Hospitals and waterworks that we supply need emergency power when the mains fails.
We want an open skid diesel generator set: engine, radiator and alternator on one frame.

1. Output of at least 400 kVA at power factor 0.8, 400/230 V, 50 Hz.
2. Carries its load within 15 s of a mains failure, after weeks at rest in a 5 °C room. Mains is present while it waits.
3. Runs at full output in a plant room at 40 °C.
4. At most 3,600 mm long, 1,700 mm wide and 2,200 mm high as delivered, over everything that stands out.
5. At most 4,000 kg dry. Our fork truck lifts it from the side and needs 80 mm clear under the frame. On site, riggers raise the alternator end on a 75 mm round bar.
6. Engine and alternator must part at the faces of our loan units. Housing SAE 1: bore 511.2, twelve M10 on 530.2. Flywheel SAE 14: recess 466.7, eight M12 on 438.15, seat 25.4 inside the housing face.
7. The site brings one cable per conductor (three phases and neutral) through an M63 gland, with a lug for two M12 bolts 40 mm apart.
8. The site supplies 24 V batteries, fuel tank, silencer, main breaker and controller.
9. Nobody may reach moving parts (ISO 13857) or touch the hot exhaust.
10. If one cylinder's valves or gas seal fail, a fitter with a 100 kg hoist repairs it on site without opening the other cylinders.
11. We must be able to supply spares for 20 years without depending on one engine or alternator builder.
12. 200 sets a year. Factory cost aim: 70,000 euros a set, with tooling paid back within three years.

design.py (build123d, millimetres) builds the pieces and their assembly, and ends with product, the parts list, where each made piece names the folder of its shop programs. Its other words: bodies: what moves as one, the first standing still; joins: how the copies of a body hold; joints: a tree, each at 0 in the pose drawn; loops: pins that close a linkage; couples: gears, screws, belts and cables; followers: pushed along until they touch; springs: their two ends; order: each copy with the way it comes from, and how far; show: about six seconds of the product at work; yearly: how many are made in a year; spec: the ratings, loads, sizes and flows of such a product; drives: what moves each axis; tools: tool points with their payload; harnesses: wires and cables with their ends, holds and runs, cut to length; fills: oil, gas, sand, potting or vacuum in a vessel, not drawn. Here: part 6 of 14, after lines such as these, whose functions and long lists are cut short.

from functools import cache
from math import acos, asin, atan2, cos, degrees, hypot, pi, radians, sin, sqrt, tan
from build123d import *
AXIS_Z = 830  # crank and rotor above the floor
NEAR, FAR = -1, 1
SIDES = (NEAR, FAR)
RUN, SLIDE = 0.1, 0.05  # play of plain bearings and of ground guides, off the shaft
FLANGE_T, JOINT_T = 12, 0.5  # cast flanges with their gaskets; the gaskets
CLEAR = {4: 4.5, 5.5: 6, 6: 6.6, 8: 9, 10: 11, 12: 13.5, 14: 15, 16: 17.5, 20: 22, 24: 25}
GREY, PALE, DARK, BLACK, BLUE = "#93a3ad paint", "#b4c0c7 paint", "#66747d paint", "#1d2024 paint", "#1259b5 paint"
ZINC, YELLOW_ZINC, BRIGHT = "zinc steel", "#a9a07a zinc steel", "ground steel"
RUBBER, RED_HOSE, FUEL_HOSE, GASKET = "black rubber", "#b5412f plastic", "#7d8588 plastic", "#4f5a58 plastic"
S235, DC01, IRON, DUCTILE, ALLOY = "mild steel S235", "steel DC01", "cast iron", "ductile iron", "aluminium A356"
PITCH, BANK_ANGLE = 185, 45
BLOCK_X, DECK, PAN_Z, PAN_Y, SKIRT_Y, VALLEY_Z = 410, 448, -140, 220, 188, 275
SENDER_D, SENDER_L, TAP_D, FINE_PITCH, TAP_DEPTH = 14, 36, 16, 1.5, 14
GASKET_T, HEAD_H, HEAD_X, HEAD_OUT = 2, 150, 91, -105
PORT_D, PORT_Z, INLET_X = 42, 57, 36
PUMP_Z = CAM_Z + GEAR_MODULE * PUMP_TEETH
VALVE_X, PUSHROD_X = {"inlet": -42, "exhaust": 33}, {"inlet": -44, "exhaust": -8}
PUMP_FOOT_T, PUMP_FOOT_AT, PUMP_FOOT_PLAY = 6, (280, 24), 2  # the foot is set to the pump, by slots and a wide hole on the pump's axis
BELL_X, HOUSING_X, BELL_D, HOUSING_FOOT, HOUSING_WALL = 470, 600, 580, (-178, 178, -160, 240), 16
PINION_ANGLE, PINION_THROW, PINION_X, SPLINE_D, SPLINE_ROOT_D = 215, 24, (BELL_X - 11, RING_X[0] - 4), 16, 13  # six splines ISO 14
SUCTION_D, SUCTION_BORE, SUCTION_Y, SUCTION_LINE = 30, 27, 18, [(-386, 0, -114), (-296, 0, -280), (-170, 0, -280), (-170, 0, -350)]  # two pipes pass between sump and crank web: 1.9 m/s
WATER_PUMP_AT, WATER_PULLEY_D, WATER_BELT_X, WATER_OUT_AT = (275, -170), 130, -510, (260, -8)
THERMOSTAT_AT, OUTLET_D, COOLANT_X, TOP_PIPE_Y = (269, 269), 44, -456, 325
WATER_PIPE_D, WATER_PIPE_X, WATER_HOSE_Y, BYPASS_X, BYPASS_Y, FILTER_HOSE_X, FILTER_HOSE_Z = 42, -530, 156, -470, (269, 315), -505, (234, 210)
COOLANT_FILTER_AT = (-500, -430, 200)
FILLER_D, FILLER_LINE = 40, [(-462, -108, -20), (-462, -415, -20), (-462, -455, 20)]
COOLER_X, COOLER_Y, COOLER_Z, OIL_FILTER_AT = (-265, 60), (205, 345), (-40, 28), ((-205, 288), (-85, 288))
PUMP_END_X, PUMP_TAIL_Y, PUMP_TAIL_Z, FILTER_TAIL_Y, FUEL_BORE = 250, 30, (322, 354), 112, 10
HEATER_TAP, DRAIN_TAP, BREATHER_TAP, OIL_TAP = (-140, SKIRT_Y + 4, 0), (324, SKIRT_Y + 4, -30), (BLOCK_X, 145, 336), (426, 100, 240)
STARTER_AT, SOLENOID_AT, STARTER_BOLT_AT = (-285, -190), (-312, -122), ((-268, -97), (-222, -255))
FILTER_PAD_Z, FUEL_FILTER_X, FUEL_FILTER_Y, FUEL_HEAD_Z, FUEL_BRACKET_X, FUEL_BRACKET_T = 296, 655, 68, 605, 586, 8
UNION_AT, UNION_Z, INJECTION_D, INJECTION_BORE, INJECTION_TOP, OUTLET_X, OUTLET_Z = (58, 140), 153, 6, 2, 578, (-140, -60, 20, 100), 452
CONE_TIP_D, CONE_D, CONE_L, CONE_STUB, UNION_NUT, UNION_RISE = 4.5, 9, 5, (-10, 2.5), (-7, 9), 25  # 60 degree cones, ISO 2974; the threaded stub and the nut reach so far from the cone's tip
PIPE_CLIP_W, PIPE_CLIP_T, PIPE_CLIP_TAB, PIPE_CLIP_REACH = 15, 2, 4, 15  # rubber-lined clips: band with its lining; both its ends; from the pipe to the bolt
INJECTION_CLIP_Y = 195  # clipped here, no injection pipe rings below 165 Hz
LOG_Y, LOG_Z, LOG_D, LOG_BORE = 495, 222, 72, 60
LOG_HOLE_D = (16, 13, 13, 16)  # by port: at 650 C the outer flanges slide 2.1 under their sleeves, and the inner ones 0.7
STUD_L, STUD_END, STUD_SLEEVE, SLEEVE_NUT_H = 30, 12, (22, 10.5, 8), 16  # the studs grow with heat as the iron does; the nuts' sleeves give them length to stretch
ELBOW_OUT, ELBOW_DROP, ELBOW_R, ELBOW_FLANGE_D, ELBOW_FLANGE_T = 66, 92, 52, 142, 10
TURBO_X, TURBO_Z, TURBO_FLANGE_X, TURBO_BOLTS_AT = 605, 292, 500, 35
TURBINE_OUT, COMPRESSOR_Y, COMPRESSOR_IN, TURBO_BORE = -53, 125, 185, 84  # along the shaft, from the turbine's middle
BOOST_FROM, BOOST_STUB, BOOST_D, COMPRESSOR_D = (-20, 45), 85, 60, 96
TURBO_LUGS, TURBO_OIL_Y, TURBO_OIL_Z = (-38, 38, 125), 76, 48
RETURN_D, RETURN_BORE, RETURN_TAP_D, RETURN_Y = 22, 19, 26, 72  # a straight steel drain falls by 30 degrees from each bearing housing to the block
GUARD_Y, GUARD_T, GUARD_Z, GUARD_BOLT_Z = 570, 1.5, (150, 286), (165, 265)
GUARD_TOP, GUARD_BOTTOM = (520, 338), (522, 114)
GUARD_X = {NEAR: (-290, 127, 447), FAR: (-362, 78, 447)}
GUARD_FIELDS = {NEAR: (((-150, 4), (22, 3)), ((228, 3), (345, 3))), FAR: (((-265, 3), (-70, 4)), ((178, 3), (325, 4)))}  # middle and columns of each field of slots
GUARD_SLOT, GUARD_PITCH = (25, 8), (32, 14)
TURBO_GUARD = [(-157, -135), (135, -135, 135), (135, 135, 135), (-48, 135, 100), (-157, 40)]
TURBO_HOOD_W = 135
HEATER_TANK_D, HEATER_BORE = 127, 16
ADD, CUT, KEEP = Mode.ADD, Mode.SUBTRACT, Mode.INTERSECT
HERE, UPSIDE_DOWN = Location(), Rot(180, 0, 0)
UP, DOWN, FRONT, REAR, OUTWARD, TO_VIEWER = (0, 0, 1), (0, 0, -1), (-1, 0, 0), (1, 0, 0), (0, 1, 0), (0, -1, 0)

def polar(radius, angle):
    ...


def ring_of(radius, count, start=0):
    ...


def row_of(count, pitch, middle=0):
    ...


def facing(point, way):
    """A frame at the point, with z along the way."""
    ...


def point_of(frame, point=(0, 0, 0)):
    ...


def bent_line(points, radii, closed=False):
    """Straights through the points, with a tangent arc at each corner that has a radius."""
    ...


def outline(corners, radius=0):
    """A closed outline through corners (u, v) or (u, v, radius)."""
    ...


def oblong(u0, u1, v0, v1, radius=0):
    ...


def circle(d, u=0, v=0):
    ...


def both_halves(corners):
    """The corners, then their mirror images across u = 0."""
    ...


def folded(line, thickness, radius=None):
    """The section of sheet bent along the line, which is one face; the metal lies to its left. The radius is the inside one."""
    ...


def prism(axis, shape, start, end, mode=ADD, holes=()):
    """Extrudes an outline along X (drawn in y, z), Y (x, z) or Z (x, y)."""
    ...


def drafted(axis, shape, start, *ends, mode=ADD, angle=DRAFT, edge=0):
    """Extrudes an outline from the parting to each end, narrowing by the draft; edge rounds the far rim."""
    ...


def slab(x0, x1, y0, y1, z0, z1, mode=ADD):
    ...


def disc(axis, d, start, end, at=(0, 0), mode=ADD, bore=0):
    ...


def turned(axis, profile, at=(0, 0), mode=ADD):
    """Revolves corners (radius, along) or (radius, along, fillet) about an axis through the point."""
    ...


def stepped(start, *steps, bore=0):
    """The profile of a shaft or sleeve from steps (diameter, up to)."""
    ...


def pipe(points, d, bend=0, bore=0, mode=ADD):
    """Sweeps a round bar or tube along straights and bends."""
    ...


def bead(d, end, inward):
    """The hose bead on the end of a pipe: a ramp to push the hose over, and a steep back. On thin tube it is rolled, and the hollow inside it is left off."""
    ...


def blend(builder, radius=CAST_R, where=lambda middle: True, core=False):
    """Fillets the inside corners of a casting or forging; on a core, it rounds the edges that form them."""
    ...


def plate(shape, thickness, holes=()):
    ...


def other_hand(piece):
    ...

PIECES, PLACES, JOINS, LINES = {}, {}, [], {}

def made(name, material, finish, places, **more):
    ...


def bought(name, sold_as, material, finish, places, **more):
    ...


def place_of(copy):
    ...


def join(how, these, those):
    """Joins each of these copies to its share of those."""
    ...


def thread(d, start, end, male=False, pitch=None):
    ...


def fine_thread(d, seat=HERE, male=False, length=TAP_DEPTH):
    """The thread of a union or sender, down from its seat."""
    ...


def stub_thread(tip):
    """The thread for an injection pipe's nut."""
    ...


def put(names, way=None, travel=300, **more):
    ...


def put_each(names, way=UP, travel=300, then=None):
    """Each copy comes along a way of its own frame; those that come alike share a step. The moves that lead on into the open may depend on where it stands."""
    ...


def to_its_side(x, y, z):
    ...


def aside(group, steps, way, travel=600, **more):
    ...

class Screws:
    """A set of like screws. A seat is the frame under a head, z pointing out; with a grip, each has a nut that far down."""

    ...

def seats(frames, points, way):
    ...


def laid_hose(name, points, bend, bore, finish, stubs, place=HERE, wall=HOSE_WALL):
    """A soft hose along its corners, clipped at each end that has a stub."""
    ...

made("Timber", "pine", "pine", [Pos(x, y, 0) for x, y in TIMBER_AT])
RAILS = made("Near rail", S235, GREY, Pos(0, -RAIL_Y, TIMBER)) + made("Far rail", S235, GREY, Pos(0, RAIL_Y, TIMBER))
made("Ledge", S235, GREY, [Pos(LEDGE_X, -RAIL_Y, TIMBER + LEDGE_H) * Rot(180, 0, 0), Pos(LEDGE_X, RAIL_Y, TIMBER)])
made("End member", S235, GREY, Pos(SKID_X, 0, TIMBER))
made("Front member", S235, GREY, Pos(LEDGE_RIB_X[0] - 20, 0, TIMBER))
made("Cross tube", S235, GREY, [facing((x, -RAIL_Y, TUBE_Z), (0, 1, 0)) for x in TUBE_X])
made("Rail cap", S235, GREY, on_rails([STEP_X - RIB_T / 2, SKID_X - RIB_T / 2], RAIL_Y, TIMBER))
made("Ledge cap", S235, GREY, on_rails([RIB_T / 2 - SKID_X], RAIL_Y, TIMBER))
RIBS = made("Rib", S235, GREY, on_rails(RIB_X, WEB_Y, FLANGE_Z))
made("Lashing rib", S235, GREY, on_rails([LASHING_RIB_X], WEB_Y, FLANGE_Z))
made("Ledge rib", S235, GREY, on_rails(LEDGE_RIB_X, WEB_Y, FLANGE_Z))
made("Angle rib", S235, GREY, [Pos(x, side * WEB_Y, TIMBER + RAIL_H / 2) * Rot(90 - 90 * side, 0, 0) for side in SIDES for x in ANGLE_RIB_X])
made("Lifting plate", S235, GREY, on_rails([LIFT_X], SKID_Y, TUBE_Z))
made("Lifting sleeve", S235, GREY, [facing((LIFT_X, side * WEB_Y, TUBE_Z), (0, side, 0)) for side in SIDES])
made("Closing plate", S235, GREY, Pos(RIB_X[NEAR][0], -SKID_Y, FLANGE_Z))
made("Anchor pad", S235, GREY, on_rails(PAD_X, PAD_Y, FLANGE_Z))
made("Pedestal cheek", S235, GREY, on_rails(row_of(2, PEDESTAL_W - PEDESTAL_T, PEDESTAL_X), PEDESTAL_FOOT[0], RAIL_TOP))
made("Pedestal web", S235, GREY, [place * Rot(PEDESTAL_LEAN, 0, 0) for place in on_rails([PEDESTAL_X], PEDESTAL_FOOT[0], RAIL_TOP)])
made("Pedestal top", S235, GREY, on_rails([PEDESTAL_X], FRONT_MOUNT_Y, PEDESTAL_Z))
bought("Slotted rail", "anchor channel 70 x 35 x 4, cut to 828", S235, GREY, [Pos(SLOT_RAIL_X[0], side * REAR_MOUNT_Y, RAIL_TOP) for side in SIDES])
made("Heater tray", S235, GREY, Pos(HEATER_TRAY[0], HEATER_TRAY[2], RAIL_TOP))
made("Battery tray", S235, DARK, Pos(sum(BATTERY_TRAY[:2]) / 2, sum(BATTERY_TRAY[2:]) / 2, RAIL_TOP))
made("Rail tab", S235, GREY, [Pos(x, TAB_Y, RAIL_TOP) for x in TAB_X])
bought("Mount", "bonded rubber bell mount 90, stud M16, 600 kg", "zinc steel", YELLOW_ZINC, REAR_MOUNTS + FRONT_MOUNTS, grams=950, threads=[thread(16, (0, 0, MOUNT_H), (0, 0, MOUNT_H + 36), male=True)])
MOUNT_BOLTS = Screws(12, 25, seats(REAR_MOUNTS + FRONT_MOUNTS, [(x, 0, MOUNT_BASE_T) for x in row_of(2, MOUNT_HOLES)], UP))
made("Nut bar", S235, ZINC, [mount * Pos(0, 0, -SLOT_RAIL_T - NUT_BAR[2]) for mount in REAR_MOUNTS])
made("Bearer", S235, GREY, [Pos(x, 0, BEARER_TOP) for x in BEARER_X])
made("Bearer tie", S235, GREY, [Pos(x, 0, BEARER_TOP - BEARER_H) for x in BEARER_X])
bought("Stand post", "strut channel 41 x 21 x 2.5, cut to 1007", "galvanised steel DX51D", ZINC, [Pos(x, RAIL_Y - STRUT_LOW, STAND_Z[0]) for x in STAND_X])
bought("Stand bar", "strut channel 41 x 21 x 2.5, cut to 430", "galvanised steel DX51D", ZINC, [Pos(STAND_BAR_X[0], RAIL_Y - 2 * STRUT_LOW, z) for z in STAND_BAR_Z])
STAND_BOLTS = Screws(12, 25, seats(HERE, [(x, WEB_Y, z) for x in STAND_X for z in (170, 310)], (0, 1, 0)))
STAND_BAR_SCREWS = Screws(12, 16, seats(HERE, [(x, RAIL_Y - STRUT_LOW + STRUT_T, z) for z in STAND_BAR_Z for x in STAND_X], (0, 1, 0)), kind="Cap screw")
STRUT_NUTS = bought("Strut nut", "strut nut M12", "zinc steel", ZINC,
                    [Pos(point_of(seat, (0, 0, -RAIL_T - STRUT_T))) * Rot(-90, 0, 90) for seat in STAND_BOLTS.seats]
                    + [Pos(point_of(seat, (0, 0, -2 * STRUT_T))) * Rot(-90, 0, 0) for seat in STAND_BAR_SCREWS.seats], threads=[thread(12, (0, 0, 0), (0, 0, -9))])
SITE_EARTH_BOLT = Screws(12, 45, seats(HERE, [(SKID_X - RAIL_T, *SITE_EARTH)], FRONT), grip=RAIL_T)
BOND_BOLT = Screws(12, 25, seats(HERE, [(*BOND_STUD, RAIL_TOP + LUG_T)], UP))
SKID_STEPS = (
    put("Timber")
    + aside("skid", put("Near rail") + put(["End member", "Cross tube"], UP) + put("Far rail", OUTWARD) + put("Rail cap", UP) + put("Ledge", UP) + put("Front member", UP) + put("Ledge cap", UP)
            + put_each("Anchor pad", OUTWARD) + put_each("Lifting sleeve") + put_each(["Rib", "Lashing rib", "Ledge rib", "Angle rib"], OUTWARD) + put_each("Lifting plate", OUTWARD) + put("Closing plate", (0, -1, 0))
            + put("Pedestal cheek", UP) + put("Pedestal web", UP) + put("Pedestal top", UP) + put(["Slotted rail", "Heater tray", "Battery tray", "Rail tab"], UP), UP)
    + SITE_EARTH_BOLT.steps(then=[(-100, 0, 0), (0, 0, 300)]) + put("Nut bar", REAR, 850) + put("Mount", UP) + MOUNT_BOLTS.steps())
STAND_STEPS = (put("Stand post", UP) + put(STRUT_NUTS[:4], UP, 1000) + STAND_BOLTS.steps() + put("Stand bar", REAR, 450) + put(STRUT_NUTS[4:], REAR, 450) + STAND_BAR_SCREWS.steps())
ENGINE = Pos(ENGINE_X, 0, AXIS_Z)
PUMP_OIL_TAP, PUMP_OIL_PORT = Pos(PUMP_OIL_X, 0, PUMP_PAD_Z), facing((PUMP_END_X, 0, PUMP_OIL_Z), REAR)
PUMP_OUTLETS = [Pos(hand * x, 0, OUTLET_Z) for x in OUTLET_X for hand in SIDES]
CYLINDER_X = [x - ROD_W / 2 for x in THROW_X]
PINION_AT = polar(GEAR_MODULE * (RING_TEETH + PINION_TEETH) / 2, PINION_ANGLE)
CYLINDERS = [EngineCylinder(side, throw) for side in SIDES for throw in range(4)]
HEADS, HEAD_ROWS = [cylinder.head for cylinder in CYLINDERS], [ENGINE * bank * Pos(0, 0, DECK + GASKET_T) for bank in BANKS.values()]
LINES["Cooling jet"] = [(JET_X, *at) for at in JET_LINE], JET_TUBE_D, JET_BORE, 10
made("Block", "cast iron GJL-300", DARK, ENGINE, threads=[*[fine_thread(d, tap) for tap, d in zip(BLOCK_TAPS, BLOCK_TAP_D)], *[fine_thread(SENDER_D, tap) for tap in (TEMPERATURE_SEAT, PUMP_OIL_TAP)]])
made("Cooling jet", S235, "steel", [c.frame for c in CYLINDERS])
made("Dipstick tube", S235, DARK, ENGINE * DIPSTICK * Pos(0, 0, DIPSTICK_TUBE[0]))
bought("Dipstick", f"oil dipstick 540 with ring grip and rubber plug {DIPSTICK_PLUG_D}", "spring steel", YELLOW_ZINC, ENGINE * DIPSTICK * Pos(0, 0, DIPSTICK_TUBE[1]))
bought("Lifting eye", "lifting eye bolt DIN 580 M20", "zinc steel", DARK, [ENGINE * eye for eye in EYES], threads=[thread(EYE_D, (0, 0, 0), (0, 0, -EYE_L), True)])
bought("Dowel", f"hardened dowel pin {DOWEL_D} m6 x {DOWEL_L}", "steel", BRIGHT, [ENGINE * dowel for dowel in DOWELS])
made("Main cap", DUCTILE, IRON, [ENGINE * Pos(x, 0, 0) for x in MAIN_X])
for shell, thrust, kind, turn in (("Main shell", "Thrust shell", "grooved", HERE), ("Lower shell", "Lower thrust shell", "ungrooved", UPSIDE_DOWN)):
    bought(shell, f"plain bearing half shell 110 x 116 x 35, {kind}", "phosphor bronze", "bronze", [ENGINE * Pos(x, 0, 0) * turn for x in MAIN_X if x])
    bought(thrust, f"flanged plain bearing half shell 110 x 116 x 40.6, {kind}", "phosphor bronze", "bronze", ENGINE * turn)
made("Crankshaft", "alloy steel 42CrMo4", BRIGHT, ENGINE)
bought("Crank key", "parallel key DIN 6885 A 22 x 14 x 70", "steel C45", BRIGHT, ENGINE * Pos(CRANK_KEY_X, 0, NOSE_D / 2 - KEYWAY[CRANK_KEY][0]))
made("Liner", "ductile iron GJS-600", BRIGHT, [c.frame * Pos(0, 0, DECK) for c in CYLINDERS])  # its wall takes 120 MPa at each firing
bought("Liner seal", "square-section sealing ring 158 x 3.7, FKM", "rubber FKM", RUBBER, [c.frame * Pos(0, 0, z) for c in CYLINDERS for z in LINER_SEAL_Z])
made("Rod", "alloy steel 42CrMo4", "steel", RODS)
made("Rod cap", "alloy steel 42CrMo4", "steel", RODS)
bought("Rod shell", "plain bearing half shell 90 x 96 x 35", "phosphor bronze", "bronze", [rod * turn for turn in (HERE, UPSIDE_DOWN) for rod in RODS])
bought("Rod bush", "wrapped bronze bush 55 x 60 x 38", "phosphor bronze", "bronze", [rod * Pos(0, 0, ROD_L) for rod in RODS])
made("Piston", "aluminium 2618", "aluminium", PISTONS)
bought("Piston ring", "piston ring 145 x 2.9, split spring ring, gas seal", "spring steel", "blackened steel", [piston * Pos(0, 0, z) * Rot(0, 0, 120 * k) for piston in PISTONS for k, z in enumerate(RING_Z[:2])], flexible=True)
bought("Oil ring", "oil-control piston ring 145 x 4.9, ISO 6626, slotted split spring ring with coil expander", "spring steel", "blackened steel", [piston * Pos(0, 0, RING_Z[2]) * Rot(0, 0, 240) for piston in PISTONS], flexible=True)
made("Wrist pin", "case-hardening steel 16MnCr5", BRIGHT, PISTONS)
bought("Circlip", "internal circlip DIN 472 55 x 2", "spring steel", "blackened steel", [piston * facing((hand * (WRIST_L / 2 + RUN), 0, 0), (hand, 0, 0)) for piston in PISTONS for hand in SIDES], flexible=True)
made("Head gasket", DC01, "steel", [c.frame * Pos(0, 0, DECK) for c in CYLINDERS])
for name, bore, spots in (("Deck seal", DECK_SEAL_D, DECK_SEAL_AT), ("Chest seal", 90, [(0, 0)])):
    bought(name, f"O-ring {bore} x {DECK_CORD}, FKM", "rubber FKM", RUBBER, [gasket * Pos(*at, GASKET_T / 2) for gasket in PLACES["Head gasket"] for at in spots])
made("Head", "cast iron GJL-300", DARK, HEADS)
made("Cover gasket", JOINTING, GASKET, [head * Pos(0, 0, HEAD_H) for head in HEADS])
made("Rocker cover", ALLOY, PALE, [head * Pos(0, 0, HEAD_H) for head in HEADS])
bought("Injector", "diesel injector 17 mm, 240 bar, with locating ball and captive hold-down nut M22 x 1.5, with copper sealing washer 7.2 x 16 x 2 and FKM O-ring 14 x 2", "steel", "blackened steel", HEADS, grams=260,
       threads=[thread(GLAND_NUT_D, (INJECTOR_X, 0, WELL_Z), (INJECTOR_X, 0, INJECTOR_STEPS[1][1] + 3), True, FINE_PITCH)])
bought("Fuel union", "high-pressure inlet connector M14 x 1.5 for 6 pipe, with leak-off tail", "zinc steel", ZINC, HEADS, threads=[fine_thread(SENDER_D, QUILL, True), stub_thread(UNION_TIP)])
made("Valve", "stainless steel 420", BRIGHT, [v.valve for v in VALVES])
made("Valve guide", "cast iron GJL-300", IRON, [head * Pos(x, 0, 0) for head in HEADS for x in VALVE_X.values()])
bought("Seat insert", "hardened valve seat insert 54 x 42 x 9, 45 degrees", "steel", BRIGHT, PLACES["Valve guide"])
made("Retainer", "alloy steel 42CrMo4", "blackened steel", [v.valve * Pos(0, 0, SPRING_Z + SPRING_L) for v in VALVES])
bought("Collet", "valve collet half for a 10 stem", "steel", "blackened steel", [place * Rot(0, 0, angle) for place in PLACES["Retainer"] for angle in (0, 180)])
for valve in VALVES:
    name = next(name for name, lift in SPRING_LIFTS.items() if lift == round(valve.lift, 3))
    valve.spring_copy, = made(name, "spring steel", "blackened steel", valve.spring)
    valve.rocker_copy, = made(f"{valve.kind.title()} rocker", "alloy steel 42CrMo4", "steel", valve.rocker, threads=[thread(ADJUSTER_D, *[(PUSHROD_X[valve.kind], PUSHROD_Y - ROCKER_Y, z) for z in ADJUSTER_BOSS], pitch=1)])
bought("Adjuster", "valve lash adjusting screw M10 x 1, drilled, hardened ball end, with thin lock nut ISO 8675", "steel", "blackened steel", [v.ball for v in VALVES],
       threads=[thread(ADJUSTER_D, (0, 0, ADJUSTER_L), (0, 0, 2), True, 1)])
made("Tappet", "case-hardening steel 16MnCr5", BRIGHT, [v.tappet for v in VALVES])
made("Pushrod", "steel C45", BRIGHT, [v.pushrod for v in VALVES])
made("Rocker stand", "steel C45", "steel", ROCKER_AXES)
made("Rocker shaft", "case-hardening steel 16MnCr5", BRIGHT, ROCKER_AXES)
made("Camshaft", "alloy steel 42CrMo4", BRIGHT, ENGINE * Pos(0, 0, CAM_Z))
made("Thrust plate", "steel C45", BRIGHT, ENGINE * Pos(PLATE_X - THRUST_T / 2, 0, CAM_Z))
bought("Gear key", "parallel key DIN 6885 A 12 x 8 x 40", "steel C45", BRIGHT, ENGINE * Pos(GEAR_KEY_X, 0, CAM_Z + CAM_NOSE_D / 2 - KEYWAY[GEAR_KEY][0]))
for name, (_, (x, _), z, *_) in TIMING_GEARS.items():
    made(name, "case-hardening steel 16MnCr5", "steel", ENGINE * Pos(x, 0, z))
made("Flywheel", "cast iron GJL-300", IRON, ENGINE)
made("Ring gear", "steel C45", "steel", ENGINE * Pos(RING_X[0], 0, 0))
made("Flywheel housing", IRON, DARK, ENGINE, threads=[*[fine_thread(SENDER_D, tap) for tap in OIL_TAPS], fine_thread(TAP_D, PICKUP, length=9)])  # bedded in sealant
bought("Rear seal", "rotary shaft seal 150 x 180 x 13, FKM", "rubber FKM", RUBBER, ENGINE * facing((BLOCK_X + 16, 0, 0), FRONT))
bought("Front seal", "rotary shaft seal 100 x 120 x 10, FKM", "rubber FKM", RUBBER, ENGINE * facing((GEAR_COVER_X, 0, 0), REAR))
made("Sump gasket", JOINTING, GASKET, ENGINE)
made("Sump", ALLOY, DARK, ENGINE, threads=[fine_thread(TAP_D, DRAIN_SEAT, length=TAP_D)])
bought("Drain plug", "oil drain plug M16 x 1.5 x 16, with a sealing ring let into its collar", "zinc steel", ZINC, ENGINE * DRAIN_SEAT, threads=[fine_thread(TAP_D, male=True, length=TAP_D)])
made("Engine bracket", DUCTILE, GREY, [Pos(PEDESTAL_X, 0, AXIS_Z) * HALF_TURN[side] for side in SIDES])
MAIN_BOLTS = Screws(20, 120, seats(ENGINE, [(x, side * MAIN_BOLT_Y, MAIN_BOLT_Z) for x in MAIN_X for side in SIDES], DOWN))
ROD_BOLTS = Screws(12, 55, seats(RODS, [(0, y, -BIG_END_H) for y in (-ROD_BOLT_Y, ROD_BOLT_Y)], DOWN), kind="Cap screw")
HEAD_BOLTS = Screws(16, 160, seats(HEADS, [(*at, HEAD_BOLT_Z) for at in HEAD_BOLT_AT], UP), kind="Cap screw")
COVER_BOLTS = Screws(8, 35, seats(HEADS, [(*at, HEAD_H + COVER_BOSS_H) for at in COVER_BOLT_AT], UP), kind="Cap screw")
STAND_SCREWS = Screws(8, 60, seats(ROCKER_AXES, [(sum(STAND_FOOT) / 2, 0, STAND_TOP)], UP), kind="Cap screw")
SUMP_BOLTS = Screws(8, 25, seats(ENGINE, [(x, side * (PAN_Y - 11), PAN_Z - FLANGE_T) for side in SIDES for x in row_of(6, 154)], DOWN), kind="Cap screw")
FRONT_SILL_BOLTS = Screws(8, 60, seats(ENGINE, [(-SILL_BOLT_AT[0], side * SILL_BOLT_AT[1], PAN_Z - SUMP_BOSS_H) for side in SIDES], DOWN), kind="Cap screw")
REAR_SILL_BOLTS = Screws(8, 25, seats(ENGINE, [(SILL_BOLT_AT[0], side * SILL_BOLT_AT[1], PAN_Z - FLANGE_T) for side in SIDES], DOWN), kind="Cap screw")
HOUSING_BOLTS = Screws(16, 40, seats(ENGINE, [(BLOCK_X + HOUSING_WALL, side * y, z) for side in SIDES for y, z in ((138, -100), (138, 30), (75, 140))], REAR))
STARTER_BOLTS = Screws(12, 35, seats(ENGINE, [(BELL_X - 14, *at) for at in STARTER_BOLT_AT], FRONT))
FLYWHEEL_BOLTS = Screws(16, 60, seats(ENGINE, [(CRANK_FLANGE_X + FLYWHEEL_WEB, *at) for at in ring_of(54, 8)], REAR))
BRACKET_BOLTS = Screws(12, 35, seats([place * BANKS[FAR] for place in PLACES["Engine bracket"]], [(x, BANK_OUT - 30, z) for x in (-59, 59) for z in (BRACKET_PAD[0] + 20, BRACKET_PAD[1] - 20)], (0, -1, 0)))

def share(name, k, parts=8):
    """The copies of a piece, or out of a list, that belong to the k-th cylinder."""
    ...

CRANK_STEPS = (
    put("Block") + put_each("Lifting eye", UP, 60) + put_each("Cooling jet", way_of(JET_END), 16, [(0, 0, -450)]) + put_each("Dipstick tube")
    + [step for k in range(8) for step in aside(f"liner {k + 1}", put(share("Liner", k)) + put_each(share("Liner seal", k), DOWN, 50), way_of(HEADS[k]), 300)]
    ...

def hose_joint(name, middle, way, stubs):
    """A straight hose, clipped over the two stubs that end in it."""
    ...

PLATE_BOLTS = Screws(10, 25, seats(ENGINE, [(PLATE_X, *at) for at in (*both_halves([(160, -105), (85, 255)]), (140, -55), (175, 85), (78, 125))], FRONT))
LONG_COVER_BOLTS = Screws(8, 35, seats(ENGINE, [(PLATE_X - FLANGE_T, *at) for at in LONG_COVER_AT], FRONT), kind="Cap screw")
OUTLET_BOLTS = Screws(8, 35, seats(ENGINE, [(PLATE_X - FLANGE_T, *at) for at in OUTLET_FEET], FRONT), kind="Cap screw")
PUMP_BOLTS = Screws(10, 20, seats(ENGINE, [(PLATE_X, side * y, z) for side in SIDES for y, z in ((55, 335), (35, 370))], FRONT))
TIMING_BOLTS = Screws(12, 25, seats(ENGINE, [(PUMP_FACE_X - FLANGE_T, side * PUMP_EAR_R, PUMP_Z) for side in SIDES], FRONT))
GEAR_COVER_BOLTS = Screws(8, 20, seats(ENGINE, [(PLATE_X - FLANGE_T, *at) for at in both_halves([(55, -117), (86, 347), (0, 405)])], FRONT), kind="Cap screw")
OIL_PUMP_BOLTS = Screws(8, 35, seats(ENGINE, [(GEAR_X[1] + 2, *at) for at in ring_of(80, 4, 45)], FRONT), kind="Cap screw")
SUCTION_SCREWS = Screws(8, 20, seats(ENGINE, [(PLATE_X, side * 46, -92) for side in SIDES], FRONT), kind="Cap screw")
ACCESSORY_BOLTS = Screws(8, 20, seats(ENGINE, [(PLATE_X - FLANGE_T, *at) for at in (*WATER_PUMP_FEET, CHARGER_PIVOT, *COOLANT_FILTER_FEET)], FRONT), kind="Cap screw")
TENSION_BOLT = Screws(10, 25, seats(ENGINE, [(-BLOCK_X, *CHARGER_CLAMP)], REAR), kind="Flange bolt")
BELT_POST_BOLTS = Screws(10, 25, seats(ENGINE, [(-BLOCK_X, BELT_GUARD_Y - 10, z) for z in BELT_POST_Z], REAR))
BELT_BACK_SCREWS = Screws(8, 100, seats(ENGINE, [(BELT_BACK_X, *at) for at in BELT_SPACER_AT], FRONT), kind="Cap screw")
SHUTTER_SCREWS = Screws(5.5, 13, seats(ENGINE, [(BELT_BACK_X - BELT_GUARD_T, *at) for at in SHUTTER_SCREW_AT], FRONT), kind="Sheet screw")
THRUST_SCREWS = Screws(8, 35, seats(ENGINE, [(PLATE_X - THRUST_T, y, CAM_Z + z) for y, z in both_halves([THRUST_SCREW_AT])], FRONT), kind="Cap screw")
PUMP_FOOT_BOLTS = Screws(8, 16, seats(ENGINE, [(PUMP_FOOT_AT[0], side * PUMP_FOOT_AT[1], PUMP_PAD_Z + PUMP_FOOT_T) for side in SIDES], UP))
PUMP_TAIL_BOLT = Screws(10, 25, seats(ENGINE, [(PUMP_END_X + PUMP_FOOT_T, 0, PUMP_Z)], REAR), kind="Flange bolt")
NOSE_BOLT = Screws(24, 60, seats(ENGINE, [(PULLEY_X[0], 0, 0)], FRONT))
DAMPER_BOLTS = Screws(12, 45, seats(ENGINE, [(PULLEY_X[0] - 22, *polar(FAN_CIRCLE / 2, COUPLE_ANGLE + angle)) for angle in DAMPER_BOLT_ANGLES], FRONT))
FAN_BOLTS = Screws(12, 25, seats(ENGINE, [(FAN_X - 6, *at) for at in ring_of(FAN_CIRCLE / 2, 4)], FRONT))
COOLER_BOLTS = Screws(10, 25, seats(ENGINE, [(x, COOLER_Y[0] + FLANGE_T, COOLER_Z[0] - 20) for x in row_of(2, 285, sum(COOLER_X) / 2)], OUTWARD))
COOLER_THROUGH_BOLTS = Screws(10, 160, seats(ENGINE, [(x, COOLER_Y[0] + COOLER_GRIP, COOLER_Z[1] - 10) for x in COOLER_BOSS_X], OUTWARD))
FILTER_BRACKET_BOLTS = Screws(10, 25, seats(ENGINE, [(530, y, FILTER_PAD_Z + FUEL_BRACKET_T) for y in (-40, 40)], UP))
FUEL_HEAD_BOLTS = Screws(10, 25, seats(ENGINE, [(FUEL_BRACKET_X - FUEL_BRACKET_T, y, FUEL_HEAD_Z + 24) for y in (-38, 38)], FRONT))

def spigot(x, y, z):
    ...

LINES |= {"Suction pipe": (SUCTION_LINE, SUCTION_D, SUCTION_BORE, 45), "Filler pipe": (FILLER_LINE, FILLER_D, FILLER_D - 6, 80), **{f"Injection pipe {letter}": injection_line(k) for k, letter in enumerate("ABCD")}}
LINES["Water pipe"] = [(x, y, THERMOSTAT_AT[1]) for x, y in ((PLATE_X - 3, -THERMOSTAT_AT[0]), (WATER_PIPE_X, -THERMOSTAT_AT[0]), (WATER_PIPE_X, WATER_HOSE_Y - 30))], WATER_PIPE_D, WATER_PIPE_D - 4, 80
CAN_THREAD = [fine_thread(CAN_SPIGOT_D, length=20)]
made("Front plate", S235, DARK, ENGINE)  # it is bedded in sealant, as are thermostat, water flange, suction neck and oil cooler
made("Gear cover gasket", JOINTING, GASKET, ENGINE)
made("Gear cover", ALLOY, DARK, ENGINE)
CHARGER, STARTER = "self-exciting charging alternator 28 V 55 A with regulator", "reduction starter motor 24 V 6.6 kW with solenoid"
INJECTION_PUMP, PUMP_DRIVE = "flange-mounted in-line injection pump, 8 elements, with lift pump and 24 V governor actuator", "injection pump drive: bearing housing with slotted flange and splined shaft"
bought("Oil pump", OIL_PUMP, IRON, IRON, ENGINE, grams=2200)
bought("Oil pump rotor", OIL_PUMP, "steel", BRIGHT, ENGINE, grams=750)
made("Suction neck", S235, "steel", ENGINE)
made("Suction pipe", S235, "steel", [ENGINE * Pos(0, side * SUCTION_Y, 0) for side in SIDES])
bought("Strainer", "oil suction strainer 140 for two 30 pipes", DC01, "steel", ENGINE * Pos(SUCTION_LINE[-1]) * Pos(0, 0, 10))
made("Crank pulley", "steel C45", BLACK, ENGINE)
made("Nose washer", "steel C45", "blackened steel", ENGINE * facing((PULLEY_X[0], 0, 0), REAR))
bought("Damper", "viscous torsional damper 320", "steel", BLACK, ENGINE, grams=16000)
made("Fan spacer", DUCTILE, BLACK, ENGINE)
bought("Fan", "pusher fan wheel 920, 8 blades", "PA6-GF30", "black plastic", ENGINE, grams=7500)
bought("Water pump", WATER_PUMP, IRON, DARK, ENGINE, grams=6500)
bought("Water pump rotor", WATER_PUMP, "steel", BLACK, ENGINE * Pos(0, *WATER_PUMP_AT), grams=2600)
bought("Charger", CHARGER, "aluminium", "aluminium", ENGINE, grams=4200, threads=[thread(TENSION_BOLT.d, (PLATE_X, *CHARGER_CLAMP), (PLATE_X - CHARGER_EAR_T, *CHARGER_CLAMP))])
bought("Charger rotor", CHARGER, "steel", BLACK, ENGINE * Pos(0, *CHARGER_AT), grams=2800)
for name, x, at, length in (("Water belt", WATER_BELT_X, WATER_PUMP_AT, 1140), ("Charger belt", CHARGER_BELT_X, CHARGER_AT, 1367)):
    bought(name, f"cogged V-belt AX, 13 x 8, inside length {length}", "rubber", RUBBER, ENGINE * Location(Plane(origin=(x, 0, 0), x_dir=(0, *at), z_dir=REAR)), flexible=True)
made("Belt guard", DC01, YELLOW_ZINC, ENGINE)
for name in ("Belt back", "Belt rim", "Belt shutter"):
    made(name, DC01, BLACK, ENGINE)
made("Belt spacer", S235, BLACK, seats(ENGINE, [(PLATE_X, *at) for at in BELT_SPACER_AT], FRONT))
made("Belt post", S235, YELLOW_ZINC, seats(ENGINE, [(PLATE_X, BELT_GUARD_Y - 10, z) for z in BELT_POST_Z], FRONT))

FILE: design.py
bought("Thermostat", "wax thermostat 80 C in its housing, outlet 56", "aluminium", DARK, ENGINE, grams=900)
made("Water pipe", S235, DARK, ENGINE)
made("Water flange", S235, DARK, ENGINE)
bought("Coolant filter head", "spin-on coolant filter head", "aluminium", GREY, ENGINE, grams=500, threads=[spigot(*COOLANT_FILTER_AT)])
bought("Coolant filter", "spin-on coolant filter 90 x 105", "steel", "white paint", ENGINE * Pos(COOLANT_FILTER_AT), grams=500, threads=CAN_THREAD)
made("Filler pipe", S235, DARK, ENGINE, threads=[thread(FILLER_D, FILLER_LINE[-1], point_of(facing(FILLER_LINE[-1], (0, -1, 1)), (0, 0, -12)), True, 1.5)])
bought("Filler cap", "oil filler cap M40 x 1.5", "zinc steel", "#d8d2b0 paint", ENGINE * facing(FILLER_LINE[-1], (0, -1, 1)), grams=120, threads=[thread(FILLER_D, (0, 0, 0), (0, 0, -12), pitch=1.5)])
bought("Oil cooler", "plate oil cooler with twin filter head", "aluminium", DARK, ENGINE, grams=8000, threads=[spigot(*at, COOLER_Z[0]) for at in OIL_FILTER_AT])
bought("Oil filter", "spin-on oil filter 108 x 230", "steel", DARK, [ENGINE * Pos(*at, COOLER_Z[0]) for at in OIL_FILTER_AT], grams=1300, threads=CAN_THREAD)
bought("Starter", STARTER, "steel", GREY, ENGINE, grams=14500)
bought("Starter shaft", STARTER, "steel", BRIGHT, ENGINE * Pos(0, *PINION_AT))
bought("Starter pinion", STARTER, "steel", BRIGHT, ENGINE * Pos(0, *PINION_AT), grams=450)
bought("Pump drive", PUMP_DRIVE, "aluminium", DARK, ENGINE, grams=2400, threads=PUMP_BOLTS.threads(ENGINE, 10))
bought("Pump drive shaft", PUMP_DRIVE, "steel", BRIGHT, ENGINE * Pos(0, 0, PUMP_Z), grams=2700)
bought("Injection pump", INJECTION_PUMP, "aluminium", DARK, ENGINE, grams=24600,
       threads=[*TIMING_BOLTS.threads(ENGINE, FLANGE_T), *PUMP_TAIL_BOLT.threads(ENGINE, PUMP_FOOT_T), fine_thread(SENDER_D, PUMP_OIL_PORT), *[stub_thread(tip) for tip in PUMP_OUTLETS]])
made("Pump foot", S235, DARK, ENGINE)
bought("Injection pump shaft", INJECTION_PUMP, "steel", BRIGHT, ENGINE * Pos(0, 0, PUMP_Z), grams=950)
PIPE_SETS, PIPE_CORNERS = [ENGINE, ENGINE * Rot(0, 0, 180)], [LINES[f"Injection pipe {letter}"][0] for letter in "ABCD"]
INJECTION_PIPES = [copy for letter in "ABCD" for copy in made(f"Injection pipe {letter}", "structural steel S355", PALE, PIPE_SETS, set=True)]
bought("Union nut", "union nut M14 x 1.5 for a 6 injection pipe, ISO 2974", "zinc steel", ZINC, [frame * Pos(corners[end]) for corners in PIPE_CORNERS for frame in PIPE_SETS for end in (0, -1)],
       threads=[thread(SENDER_D, (0, 0, UNION_NUT[0]), (0, 0, CONE_L), pitch=FINE_PITCH)])
CLIP_BOSS_Z = INJECTION_TOP - INJECTION_D / 2 - PIPE_CLIP_T
bought("Injection clip", "rubber-lined pipe clip DIN 3016, 6 x 15", "zinc steel", ZINC, [frame * Pos(corners[-1][0] - PIPE_CLIP_REACH, -INJECTION_CLIP_Y, CLIP_BOSS_Z) for corners in PIPE_CORNERS for frame in PIPE_SETS])
INJECTION_CLIP_BOLTS = Screws(6, 16, seats(PLACES["Injection clip"], [(0, 0, PIPE_CLIP_TAB)], UP), kind="Cap screw")
made("Filter bracket", S235, DARK, ENGINE)
bought("Fuel filter head", "twin spin-on fuel filter head", "aluminium", GREY, ENGINE, grams=1800, threads=[*[spigot(FUEL_FILTER_X, side * FUEL_FILTER_Y, FUEL_HEAD_Z) for side in SIDES], *FUEL_HEAD_BOLTS.threads(ENGINE, FUEL_BRACKET_T)])
bought("Fuel filter", "spin-on fuel filter 112 x 182", "steel", PALE, [ENGINE * Pos(FUEL_FILTER_X, side * FUEL_FILTER_Y, FUEL_HEAD_Z) for side in SIDES], grams=1000, threads=CAN_THREAD)

join("press", ["Front seal", "Filler pipe"], "Gear cover")
join("press", "Pump gear", "Pump drive shaft")
join("press", "Oil pump rotor", "Crankshaft")
join("weld", "Belt post", "Belt guard")
join("weld", ["Belt rim", "Belt spacer"], "Belt back")
join("weld", "Water pipe", "Water flange")
join("braze", "Suction pipe", "Suction neck")
join("braze", "Suction pipe", "Strainer")
join("clamp", "Injection clip", INJECTION_PIPES)

INJECTION_STEPS = [step for k, line in enumerate(INJECTION_PIPES)  # clip and nuts are slid on before the cones are upset
                   for step in aside(f"injection line {k + 1}", put([line]) + put(share("Injection clip", k), along=line) + put(share("Union nut", k), DOWN, 20), UP, 300)]
INJECTION_STEPS += INJECTION_CLIP_BOLTS.steps(then=[(0, 0, 200)])

FRONT_STEPS = (
    put("Front plate", FRONT) + PLATE_BOLTS.steps() + put("Thrust plate", FRONT) + THRUST_SCREWS.steps(then=[(-200, 0, 0)])
    + aside("oil pickup", put("Suction neck") + put("Suction pipe", tuple(Vector(SUCTION_LINE[1]) - Vector(SUCTION_LINE[0]))) + put("Strainer", DOWN), DOWN) + SUCTION_SCREWS.steps()
    + put("Sump gasket", DOWN) + put("Sump", DOWN) + SUMP_BOLTS.steps() + FRONT_SILL_BOLTS.steps() + REAR_SILL_BOLTS.steps() + put_each("Drain plug", UP, 30)
    + put(["Starter", "Starter shaft", "Starter pinion"], path=[(BELL_X - PINION_X[1] - 1, 0, 0), (0, -400, 0)]) + STARTER_BOLTS.steps(then=lambda x, y, z: [(0, 0, 50 if z > AXIS_Z + STARTER_AT[1] else -50), (0, -400, 0)])
    + put(["Pump drive", "Pump drive shaft"], path=[(80, 0, 0), (0, 0, 400)]) + PUMP_BOLTS.steps()
    + put(["Injection pump", "Injection pump shaft"], path=[(40, 0, 0), (0, 0, 400)]) + TIMING_BOLTS.steps(then=[(0, 0, 400)])
    + put("Pump foot", path=[(50, 0, 0), (0, 0, 400)]) + PUMP_TAIL_BOLT.steps(then=[(0, 0, 400)]) + PUMP_FOOT_BOLTS.steps(then=[(30, 0, 0), (0, 0, 400)]) + put(["Oil pump", "Oil pump rotor"], FRONT) + OIL_PUMP_BOLTS.steps()
    + put(["Crank key", "Gear key"], UP, 20) + put("Pump drive gear", FRONT) + put("Pump gear", FRONT) + put("Crank gear", FRONT) + put("Cam gear", FRONT)
    + put("Gear cover gasket", FRONT) + aside("gear cover", put("Gear cover") + put("Front seal", FRONT), FRONT) + GEAR_COVER_BOLTS.steps() + LONG_COVER_BOLTS.steps()
    + put("Filler pipe", (0, -1, 0)) + put_each("Filler cap", UP, 30)
    + put(["Water pump", "Water pump rotor"], FRONT) + put(["Charger", "Charger rotor"], FRONT) + put(["Thermostat", "Coolant filter head"], FRONT)
    + aside("water pipe", put("Water pipe") + put("Water flange", REAR), FRONT) + ACCESSORY_BOLTS.steps(slice(4), [(-250, 0, 0)]) + ACCESSORY_BOLTS.steps(slice(4, None), [(0, 0, 400)])
    + OUTLET_BOLTS.steps(then=lambda x, y, z: [(0, 0, 70 if y < 250 else -40), (-250, 0, 0)])
    + TENSION_BOLT.steps(then=to_its_side) + put("Coolant filter", DOWN, 25)
    + aside("belt back", put("Belt back") + put("Belt rim", FRONT) + put("Belt spacer", REAR), FRONT) + BELT_BACK_SCREWS.steps() + put("Belt shutter", FRONT) + SHUTTER_SCREWS.steps(then=[(-200, 0, 0)])
    + put("Crank pulley", FRONT) + put("Nose washer", FRONT) + NOSE_BOLT.steps()
    + put(["Water belt", "Charger belt"], in_place="wound") + aside("belt guard", put("Belt guard") + put("Belt post", REAR), FRONT) + BELT_POST_BOLTS.steps()
    + put("Damper", FRONT) + put("Fan spacer", FRONT) + DAMPER_BOLTS.steps(then=lambda x, y, z: [(-70, 0, 0), (0, 3 * y, 3 * (z - AXIS_Z))]) + put("Fan", FRONT) + FAN_BOLTS.steps()
    + put("Oil cooler", OUTWARD, 30) + COOLER_BOLTS.steps() + COOLER_THROUGH_BOLTS.steps() + put("Oil filter", DOWN, 30) + hose_joint("Delivery hose", point_of(ENGINE, (-337, *WATER_OUT_AT)), REAR, ["Water pump-1", "Oil cooler-1"])
    + hose_joint("Pump hose", point_of(ENGINE, (WATER_PIPE_X, WATER_HOSE_Y, THERMOSTAT_AT[1])), OUTWARD, ["Water pipe-1", "Thermostat-1"]) + INJECTION_STEPS
    + laid_hose("Bypass hose", [point_of(ENGINE, (BYPASS_X, BYPASS_Y[k // 2], z)) for k, z in enumerate((THERMOSTAT_AT[1] - 86, 130, 60, WATER_PUMP_AT[1] + 71))], 60, HEATER_BORE, RUBBER, ["Thermostat-1", "Water pump-1"]))
for z in FILTER_HOSE_Z:
    FRONT_STEPS += laid_hose("Coolant filter hose", [(FILTER_HOSE_X, y, 0) for y in (THERMOSTAT_AT[0] - 53, COOLANT_FILTER_AT[1] + 46)], 0, FUEL_BORE, RUBBER, ["Thermostat-1", "Coolant filter head-1"], ENGINE * Pos(0, 0, z))
FUEL_FILTER_STEPS = put("Filter bracket", UP) + FILTER_BRACKET_BOLTS.steps() + put("Fuel filter head", REAR) + FUEL_HEAD_BOLTS.steps() + put("Fuel filter", DOWN, 30)


# ---------------------------------------------------------------- Exhaust and turbochargers

def guard_bolt_x(side):
    a, b, c = GUARD_X[side]
    return a + 45, b - 28, b + 32, c - 32


def bank_heads(side):
    return [c.bore * Pos(0, 0, DECK + GASKET_T) for c in CYLINDERS if c.side == side]


def exhaust_flange():
    return oblong(VALVE_X["exhaust"] - 47, VALVE_X["exhaust"] + 47, PORT_Z - 41, PORT_Z + 41, 14)


def exhaust_log(side, d, port_d, beyond):
    """The log with its four runners: outside, or with the smaller sizes, inside."""
    front = point_of(bank_heads(side)[0], (VALVE_X["exhaust"], 0, 0))[0] + 4 - d / 2
    turned("X", [(0, front), (d / 2, front, d / 2 - 22), (d / 2, TURBO_FLANGE_X + beyond), (0, TURBO_FLANGE_X + beyond)], (side * LOG_Y, LOG_Z))
    with Locations(*bank_heads(side)):
        disc("Y", port_d, (LOG_Z - LOG_Y) * sin(radians(BANK_ANGLE)), HEAD_OUT - JOINT_T + beyond, (VALVE_X["exhaust"], PORT_Z))
    return front


def exhaust_body(side, stock=0):
    y = side * LOG_Y
    with BuildPart() as body:
        front = exhaust_log(side, LOG_D, PORT_D + 12, stock)
        prism("X", oblong(y - 46, y + 46, LOG_Z - 46, LOG_Z + 46, 12), TURBO_FLANGE_X - FLANGE_T, TURBO_FLANGE_X + stock)
        with Locations(*bank_heads(side)):
            prism("Y", exhaust_flange(), HEAD_OUT - FLANGE_T, HEAD_OUT - JOINT_T + stock)
        blend(body)
        for x in guard_bolt_x(side):  # lugs and posts for the guards
            drafted("Y", oblong(x - 11, x + 11, GUARD_BOLT_Z[0] - 11, GUARD_BOLT_Z[1] + 11, 10), y, y - side * 3, y + side * 11, angle=3)
            if x < front + 14:
                drafted("Y", oblong(x, front + 14, LOG_Z - 12, LOG_Z + 12), y, y - 7, y + 7, angle=3)
            for z in GUARD_BOLT_Z:
                drafted("Y", circle(20, x, z), y, side * (GUARD_Y - GUARD_T + stock))
    return body.part


def exhaust_core(side, beyond=0):
    with BuildPart() as core:
        exhaust_log(side, LOG_BORE, PORT_D, beyond)
    return core.part


def port_studs(side):
    """For each port of a bank: the size of its holes, and which of the studs pass them."""
    return [(LOG_HOLE_D[cylinder.throw], slice(2 * k, 2 * k + 2)) for k, cylinder in enumerate(CYLINDERS) if cylinder.side == side]

def make_stud():
    with BuildPart() as stud:
        disc("Z", EXHAUST_STUDS.d, -STUD_L - STUD_END, 0)
    return stud.part


def make_sleeve_nut():
    d, (outer, bore, length) = EXHAUST_STUDS.d, STUD_SLEEVE
    with BuildPart() as nut:
        disc("Z", outer, 0, length, bore=bore)
        prism("Z", ring_of(7 / cos(pi / 6), 6), length, SLEEVE_NUT_H - 2, holes=[circle(d)])
        disc("Z", d + 3, length, SLEEVE_NUT_H, bore=d)  # its squeezed collar
    return nut.part


def exhaust_manifold(side):
    body, core = exhaust_body(side), exhaust_core(side)
    with BuildPart() as log:
        add(body)
        add(core, mode=CUT)
        for d, studs in port_studs(side):
            EXHAUST_STUDS.holes(log, ENGINE, stepped(-STUD_L, (d, FLANGE_T - STUD_L)), studs)
        TURBO_BOLTS.clear(log, ENGINE)
        GUARD_BOLTS.blind(log, ENGINE)
    return log.part


def manifold_gasket(pad, port_x, screws, face):
    """One strip for a bank: a pad at each head, and a link from each to the next."""
    with BuildPart() as gasket:
        slab(CYLINDER_X[0] + port_x, CYLINDER_X[-1] + port_x, face, face + JOINT_T, PORT_Z - 8, PORT_Z + 8)
        with Locations(*[(x, 0) for x in CYLINDER_X]):
            prism("Y", pad, face, face + JOINT_T)
            disc("Y", PORT_D, face, face + JOINT_T, (port_x, PORT_Z), CUT)
        screws.clear(gasket, HEAD_ROWS[0])
    return gasket.part


def make_exhaust_gasket():
    return manifold_gasket(exhaust_flange(), VALVE_X["exhaust"], EXHAUST_STUDS, HEAD_OUT - JOINT_T)


def make_turbo_gasket():
    return plate(oblong(-46, 46, -46, 46, 12), JOINT_T, [circle(LOG_BORE), *[circle(CLEAR[TURBO_BOLTS.d], a * TURBO_BOLTS_AT, b * TURBO_BOLTS_AT) for a in SIDES for b in SIDES]])


def make_elbow_gasket():
    with BuildPart() as gasket:
        prism("Y", circle(ELBOW_FLANGE_D), 0, JOINT_T, holes=[circle(TURBO_BORE), *[circle(CLEAR[ELBOW_BOLTS.d], *at) for at in TURBINE_HOLES]])
    return gasket.part


def make_near_exhaust():
    return exhaust_manifold(NEAR)


def make_far_exhaust():
    return exhaust_manifold(FAR)


def boost_point(along):
    """A point on the axis of the near compressor's outlet, in the turbocharger's frame."""
    return BOOST_FROM[0] - along * sqrt(0.5), COMPRESSOR_Y, BOOST_FROM[1] + along * sqrt(0.5)


@cache
def turbo_case(upward):
    """As it stands on the near side; the outlet's flange is drilled for an elbow that points up or down."""
    flange, drop, outlet = TURBO_FLANGE_X + JOINT_T - TURBO_X, LOG_Z - TURBO_Z, TURBINE_OUT + JOINT_T
    with BuildPart() as case:
        turned("Y", [(0, outlet), (71, outlet), (71, -36), (88, -36, 16), (88, 40, 28), (42, 40), (42, 90), (92, 90, 22), (92, 160, 32), (COMPRESSOR_D / 2, 160), (COMPRESSOR_D / 2, COMPRESSOR_IN), (0, COMPRESSOR_IN)])
        turned("X", [(0, flange), (34, flange), (34, 15, 25), (0, 15)], (0, drop))
        prism("X", oblong(-46, 46, drop - 46, drop + 46, 12), flange, flange + 13.5)
        pipe([boost_point(0), boost_point(BOOST_STUB)], BOOST_D)
        bead(BOOST_D, boost_point(BOOST_STUB), (1, 0, -1))
        disc("Z", 24, 0, TURBO_OIL_Z, (0, TURBO_OIL_Y))  # oil inlet
        disc("Z", RETURN_TAP_D + 8, RETURN_Z, 0, (0, RETURN_Y))  # and drain
        turned("Z", stepped(RETURN_Z, (RETURN_TAP_D, RETURN_Z + TAP_DEPTH + 2), (RETURN_BORE, 0)), (0, RETURN_Y), CUT)
        disc("Z", 14, TURBO_OIL_Z - 14, TURBO_OIL_Z, (0, TURBO_OIL_Y), CUT)
        disc("Z", 10, 0, TURBO_OIL_Z, (0, TURBO_OIL_Y), CUT)
        with Locations(*[Rot(0, -angle, 0) for angle in TURBO_LUGS]):
            slab(70, 125, -30, -18, -9, 9)
            disc("Y", 16, LOG_Y + GUARD_T - GUARD_Y, -20, (116, 0))
        turned("Y", stepped(TURBINE_OUT, (TURBO_BORE, -24), (150, 24), (16 + RUN, 102), (156, 144), (TURBO_BORE, COMPRESSOR_IN)), mode=CUT)
        disc("X", 54, flange, -10, (0, drop), CUT)
        pipe([boost_point(0), boost_point(BOOST_STUB)], BOOST_D - 8, mode=CUT)
        with Locations(*[(x, 0, -z if upward else z) for x, z in TURBINE_HOLES]):
            disc("Y", 8, TURBINE_OUT, TURBINE_OUT + 14, mode=CUT)
        for screws in (TURBO_BOLTS, TURBO_GUARD_BOLTS):
            screws.tap(case, TURBOS[NEAR])
    return case.part


def make_near_turbo():
    return turbo_case(upward=False)


def make_far_turbo():
    return other_hand(turbo_case(upward=True))


def make_turbo_rotor():
    with BuildPart() as rotor:
        turned("Y", [(0, -22), (10, -22), (14, 8), (39, 20), (39, 24 - RUN), (8, 24 - RUN), (8, 102 + RUN), (40, 102 + RUN), (40, 105), (14, 116), (9, 148), (0, 148)])
        with Locations(*[Rot(0, 40 * k, 0) for k in range(9)]):  # straight blades
            slab(5, 37, -16, 22, -0.75, 0.75)
            slab(5, 38, 104, 142, -0.75, 0.75)
    return rotor.part


def make_far_turbo_rotor():
    return other_hand(make_turbo_rotor())


def elbow_line(beyond=0):
    return [(0, beyond, 0), (0, -ELBOW_OUT, 0), (0, -ELBOW_OUT, -ELBOW_DROP - beyond)]


def elbow_body(stock=0):
    with BuildPart() as body:
        pipe(elbow_line(), TURBO_BORE + 10, ELBOW_R)
        disc("Y", ELBOW_FLANGE_D, -ELBOW_FLANGE_T, stock)
        disc("Z", TURBO_BORE + 30, -ELBOW_DROP - stock, 8 - ELBOW_DROP, (0, -ELBOW_OUT))
        blend(body)
    return body.part


def make_exhaust_elbow():
    body = elbow_body()
    with BuildPart() as elbow:
        add(body)
        pipe(elbow_line(1), TURBO_BORE, ELBOW_R, mode=CUT)
        ELBOW_BOLTS.clear(elbow, place_of("Exhaust elbow-1"))
    return elbow.part


def slot(u, v, size=GUARD_SLOT):
    return oblong(u - size[0] / 2, u + size[0] / 2, v - size[1] / 2, v + size[1] / 2)


def manifold_guard(side, k):
    line = [GUARD_BOTTOM, (GUARD_Y, GUARD_Z[0]), (GUARD_Y, GUARD_Z[1]), GUARD_TOP]
    columns = [x for middle, count in GUARD_FIELDS[side][k] for x in row_of(count, GUARD_PITCH[0], middle)]
    with BuildPart() as guard:
        prism("X", [(side * y, z, r) for y, z, r in folded(line, GUARD_T, 3)], GUARD_X[side][k] + 0.5, GUARD_X[side][k + 1] - 0.5)
        for (y0, z0), (y1, z1), rows in zip(line, line[1:], (3, 8, 3)):
            with Locations(*[Pos(x, side * (y0 + y1) / 2, (z0 + z1) / 2) * Rot(degrees(atan2(z1 - z0, side * (y1 - y0))), 0, 0) * Pos(0, v, 0) for x in columns for v in row_of(rows, GUARD_PITCH[1])]):
                prism("Z", slot(0, 0), -3, 3, CUT)
        GUARD_BOLTS.clear(guard, ENGINE)
    return guard.part


def make_near_front_guard():
    return manifold_guard(NEAR, 0)


def make_near_rear_guard():
    return manifold_guard(NEAR, 1)


def make_far_front_guard():
    return manifold_guard(FAR, 0)


def make_far_rear_guard():
    return manifold_guard(FAR, 1)


def turbo_guard(elbow_way):
    """The face of a turbine's guard; its opening is drawn out the way that the elbow turns."""
    lugs = [polar(116, angle) for angle in TURBO_LUGS]
    opening = outline([(x, elbow_way * z, r) for x, z, r in both_halves([(72, -72, 70), (72, 40, 60), (58, 70, 20), (58, 96, 5)])])
    free = Face(outline(TURBO_GUARD).offset_2d(-6), [opening.offset_2d(5)])
    spots = [(x, z) for x in row_of(10, 28, -11) for z in row_of(17, 15)]
    spots = [(x, z) for x, z in spots if all(free.is_inside((x + a, z + b)) for a in (-11, 11) for b in (-4, 4)) and all(abs(x - u) > 20 or abs(z - v) > 13 for u, v in lugs)]
    with BuildPart() as face:
        prism("Y", TURBO_GUARD, -GUARD_T / 2, GUARD_T / 2, holes=[opening, *[circle(CLEAR[8], *at) for at in lugs], *[slot(*at, (22, 8)) for at in spots]])
    return face.part


def make_near_turbo_guard():
    return turbo_guard(-1)


def make_far_turbo_guard():
    return turbo_guard(1)


def make_turbo_hood():
    rim = bent_line([(c[0], 0, c[1]) for c in TURBO_GUARD], [c[2] if len(c) > 2 else 0 for c in TURBO_GUARD])
    spots = [s / rim.length for s in row_of(int(rim.length / 16) - 1, 16, rim.length / 2)]
    with BuildPart() as hood:
        prism("Y", folded([(*c[:2], c[2] - GUARD_T) if len(c) > 2 else c for c in TURBO_GUARD], GUARD_T), -TURBO_HOOD_W / 2, TURBO_HOOD_W / 2)
        with Locations(*[Plane(origin=rim @ s + (0, y, 0), x_dir=OUTWARD, z_dir=(rim % s).cross(Vector(OUTWARD))) for s in spots for y in row_of(4, 30)]):
            prism("Z", slot(0, 0, (23, 8)), -3, 3, CUT)
    return hood.part


TURBOS = {side: ENGINE * Pos(TURBO_X, side * LOG_Y, TURBO_Z) for side in SIDES}
ELBOWS = [TURBOS[NEAR], TURBOS[FAR] * UPSIDE_DOWN]
SIDE_NAME = {NEAR: "Near", FAR: "Far"}
TURBINE_HOLES = ring_of(60, 3, 90)
TURBOCHARGER = {side: f"turbocharger for 200 kW, 84 outlet, {hand}-hand scrolls and wheels" for side, hand in zip(SIDES, ("right", "left"))}  # a handed pair, for the two banks
EXHAUST_STUDS = Screws(10, STUD_L + STUD_END, seats(HEADS, [(VALVE_X["exhaust"] + hand * 33, HEAD_OUT - STUD_L, PORT_Z - hand * 27) for hand in SIDES], (0, -1, 0)), kind="Hot stud")
bought("Sleeve nut", "heat-resisting all-metal exhaust lock nut M10 with spacer sleeve 22 x 8", "stainless steel", ZINC, [stud * Pos(0, 0, FLANGE_T - STUD_L) for stud in EXHAUST_STUDS.seats],
       threads=[thread(EXHAUST_STUDS.d, (0, 0, STUD_SLEEVE[2]), (0, 0, SLEEVE_NUT_H))])
TURBO_BOLTS = Screws(10, 25, seats(ENGINE, [(TURBO_FLANGE_X - FLANGE_T, side * LOG_Y + a * TURBO_BOLTS_AT, LOG_Z + b * TURBO_BOLTS_AT) for side in SIDES for a in SIDES for b in SIDES], FRONT), kind="Hot bolt")
ELBOW_BOLTS = Screws(8, 20, seats(ELBOWS, [(x, TURBINE_OUT - ELBOW_FLANGE_T, z) for x, z in TURBINE_HOLES], (0, -1, 0)), kind="Hot bolt")
GUARD_BOLTS = Screws(8, 16, [ENGINE * facing((x, side * GUARD_Y, z), (0, side, 0)) for side in SIDES for x in guard_bolt_x(side) for z in GUARD_BOLT_Z])
TURBO_GUARD_BOLTS = Screws(8, 16, [TURBOS[side] * facing((x, side * (GUARD_Y - LOG_Y), z), (0, side, 0)) for side in SIDES for x, z in [polar(116, angle) for angle in TURBO_LUGS]])
RETURN_Z = DRAIN_TAP[2] + (LOG_Y - RETURN_Y - DRAIN_TAP[1]) - TURBO_Z  # as far above the block's port as beside it, so that all elbows are alike
RETURN_PORTS = {side: facing((0, -side * RETURN_Y, RETURN_Z), DOWN) for side in SIDES}
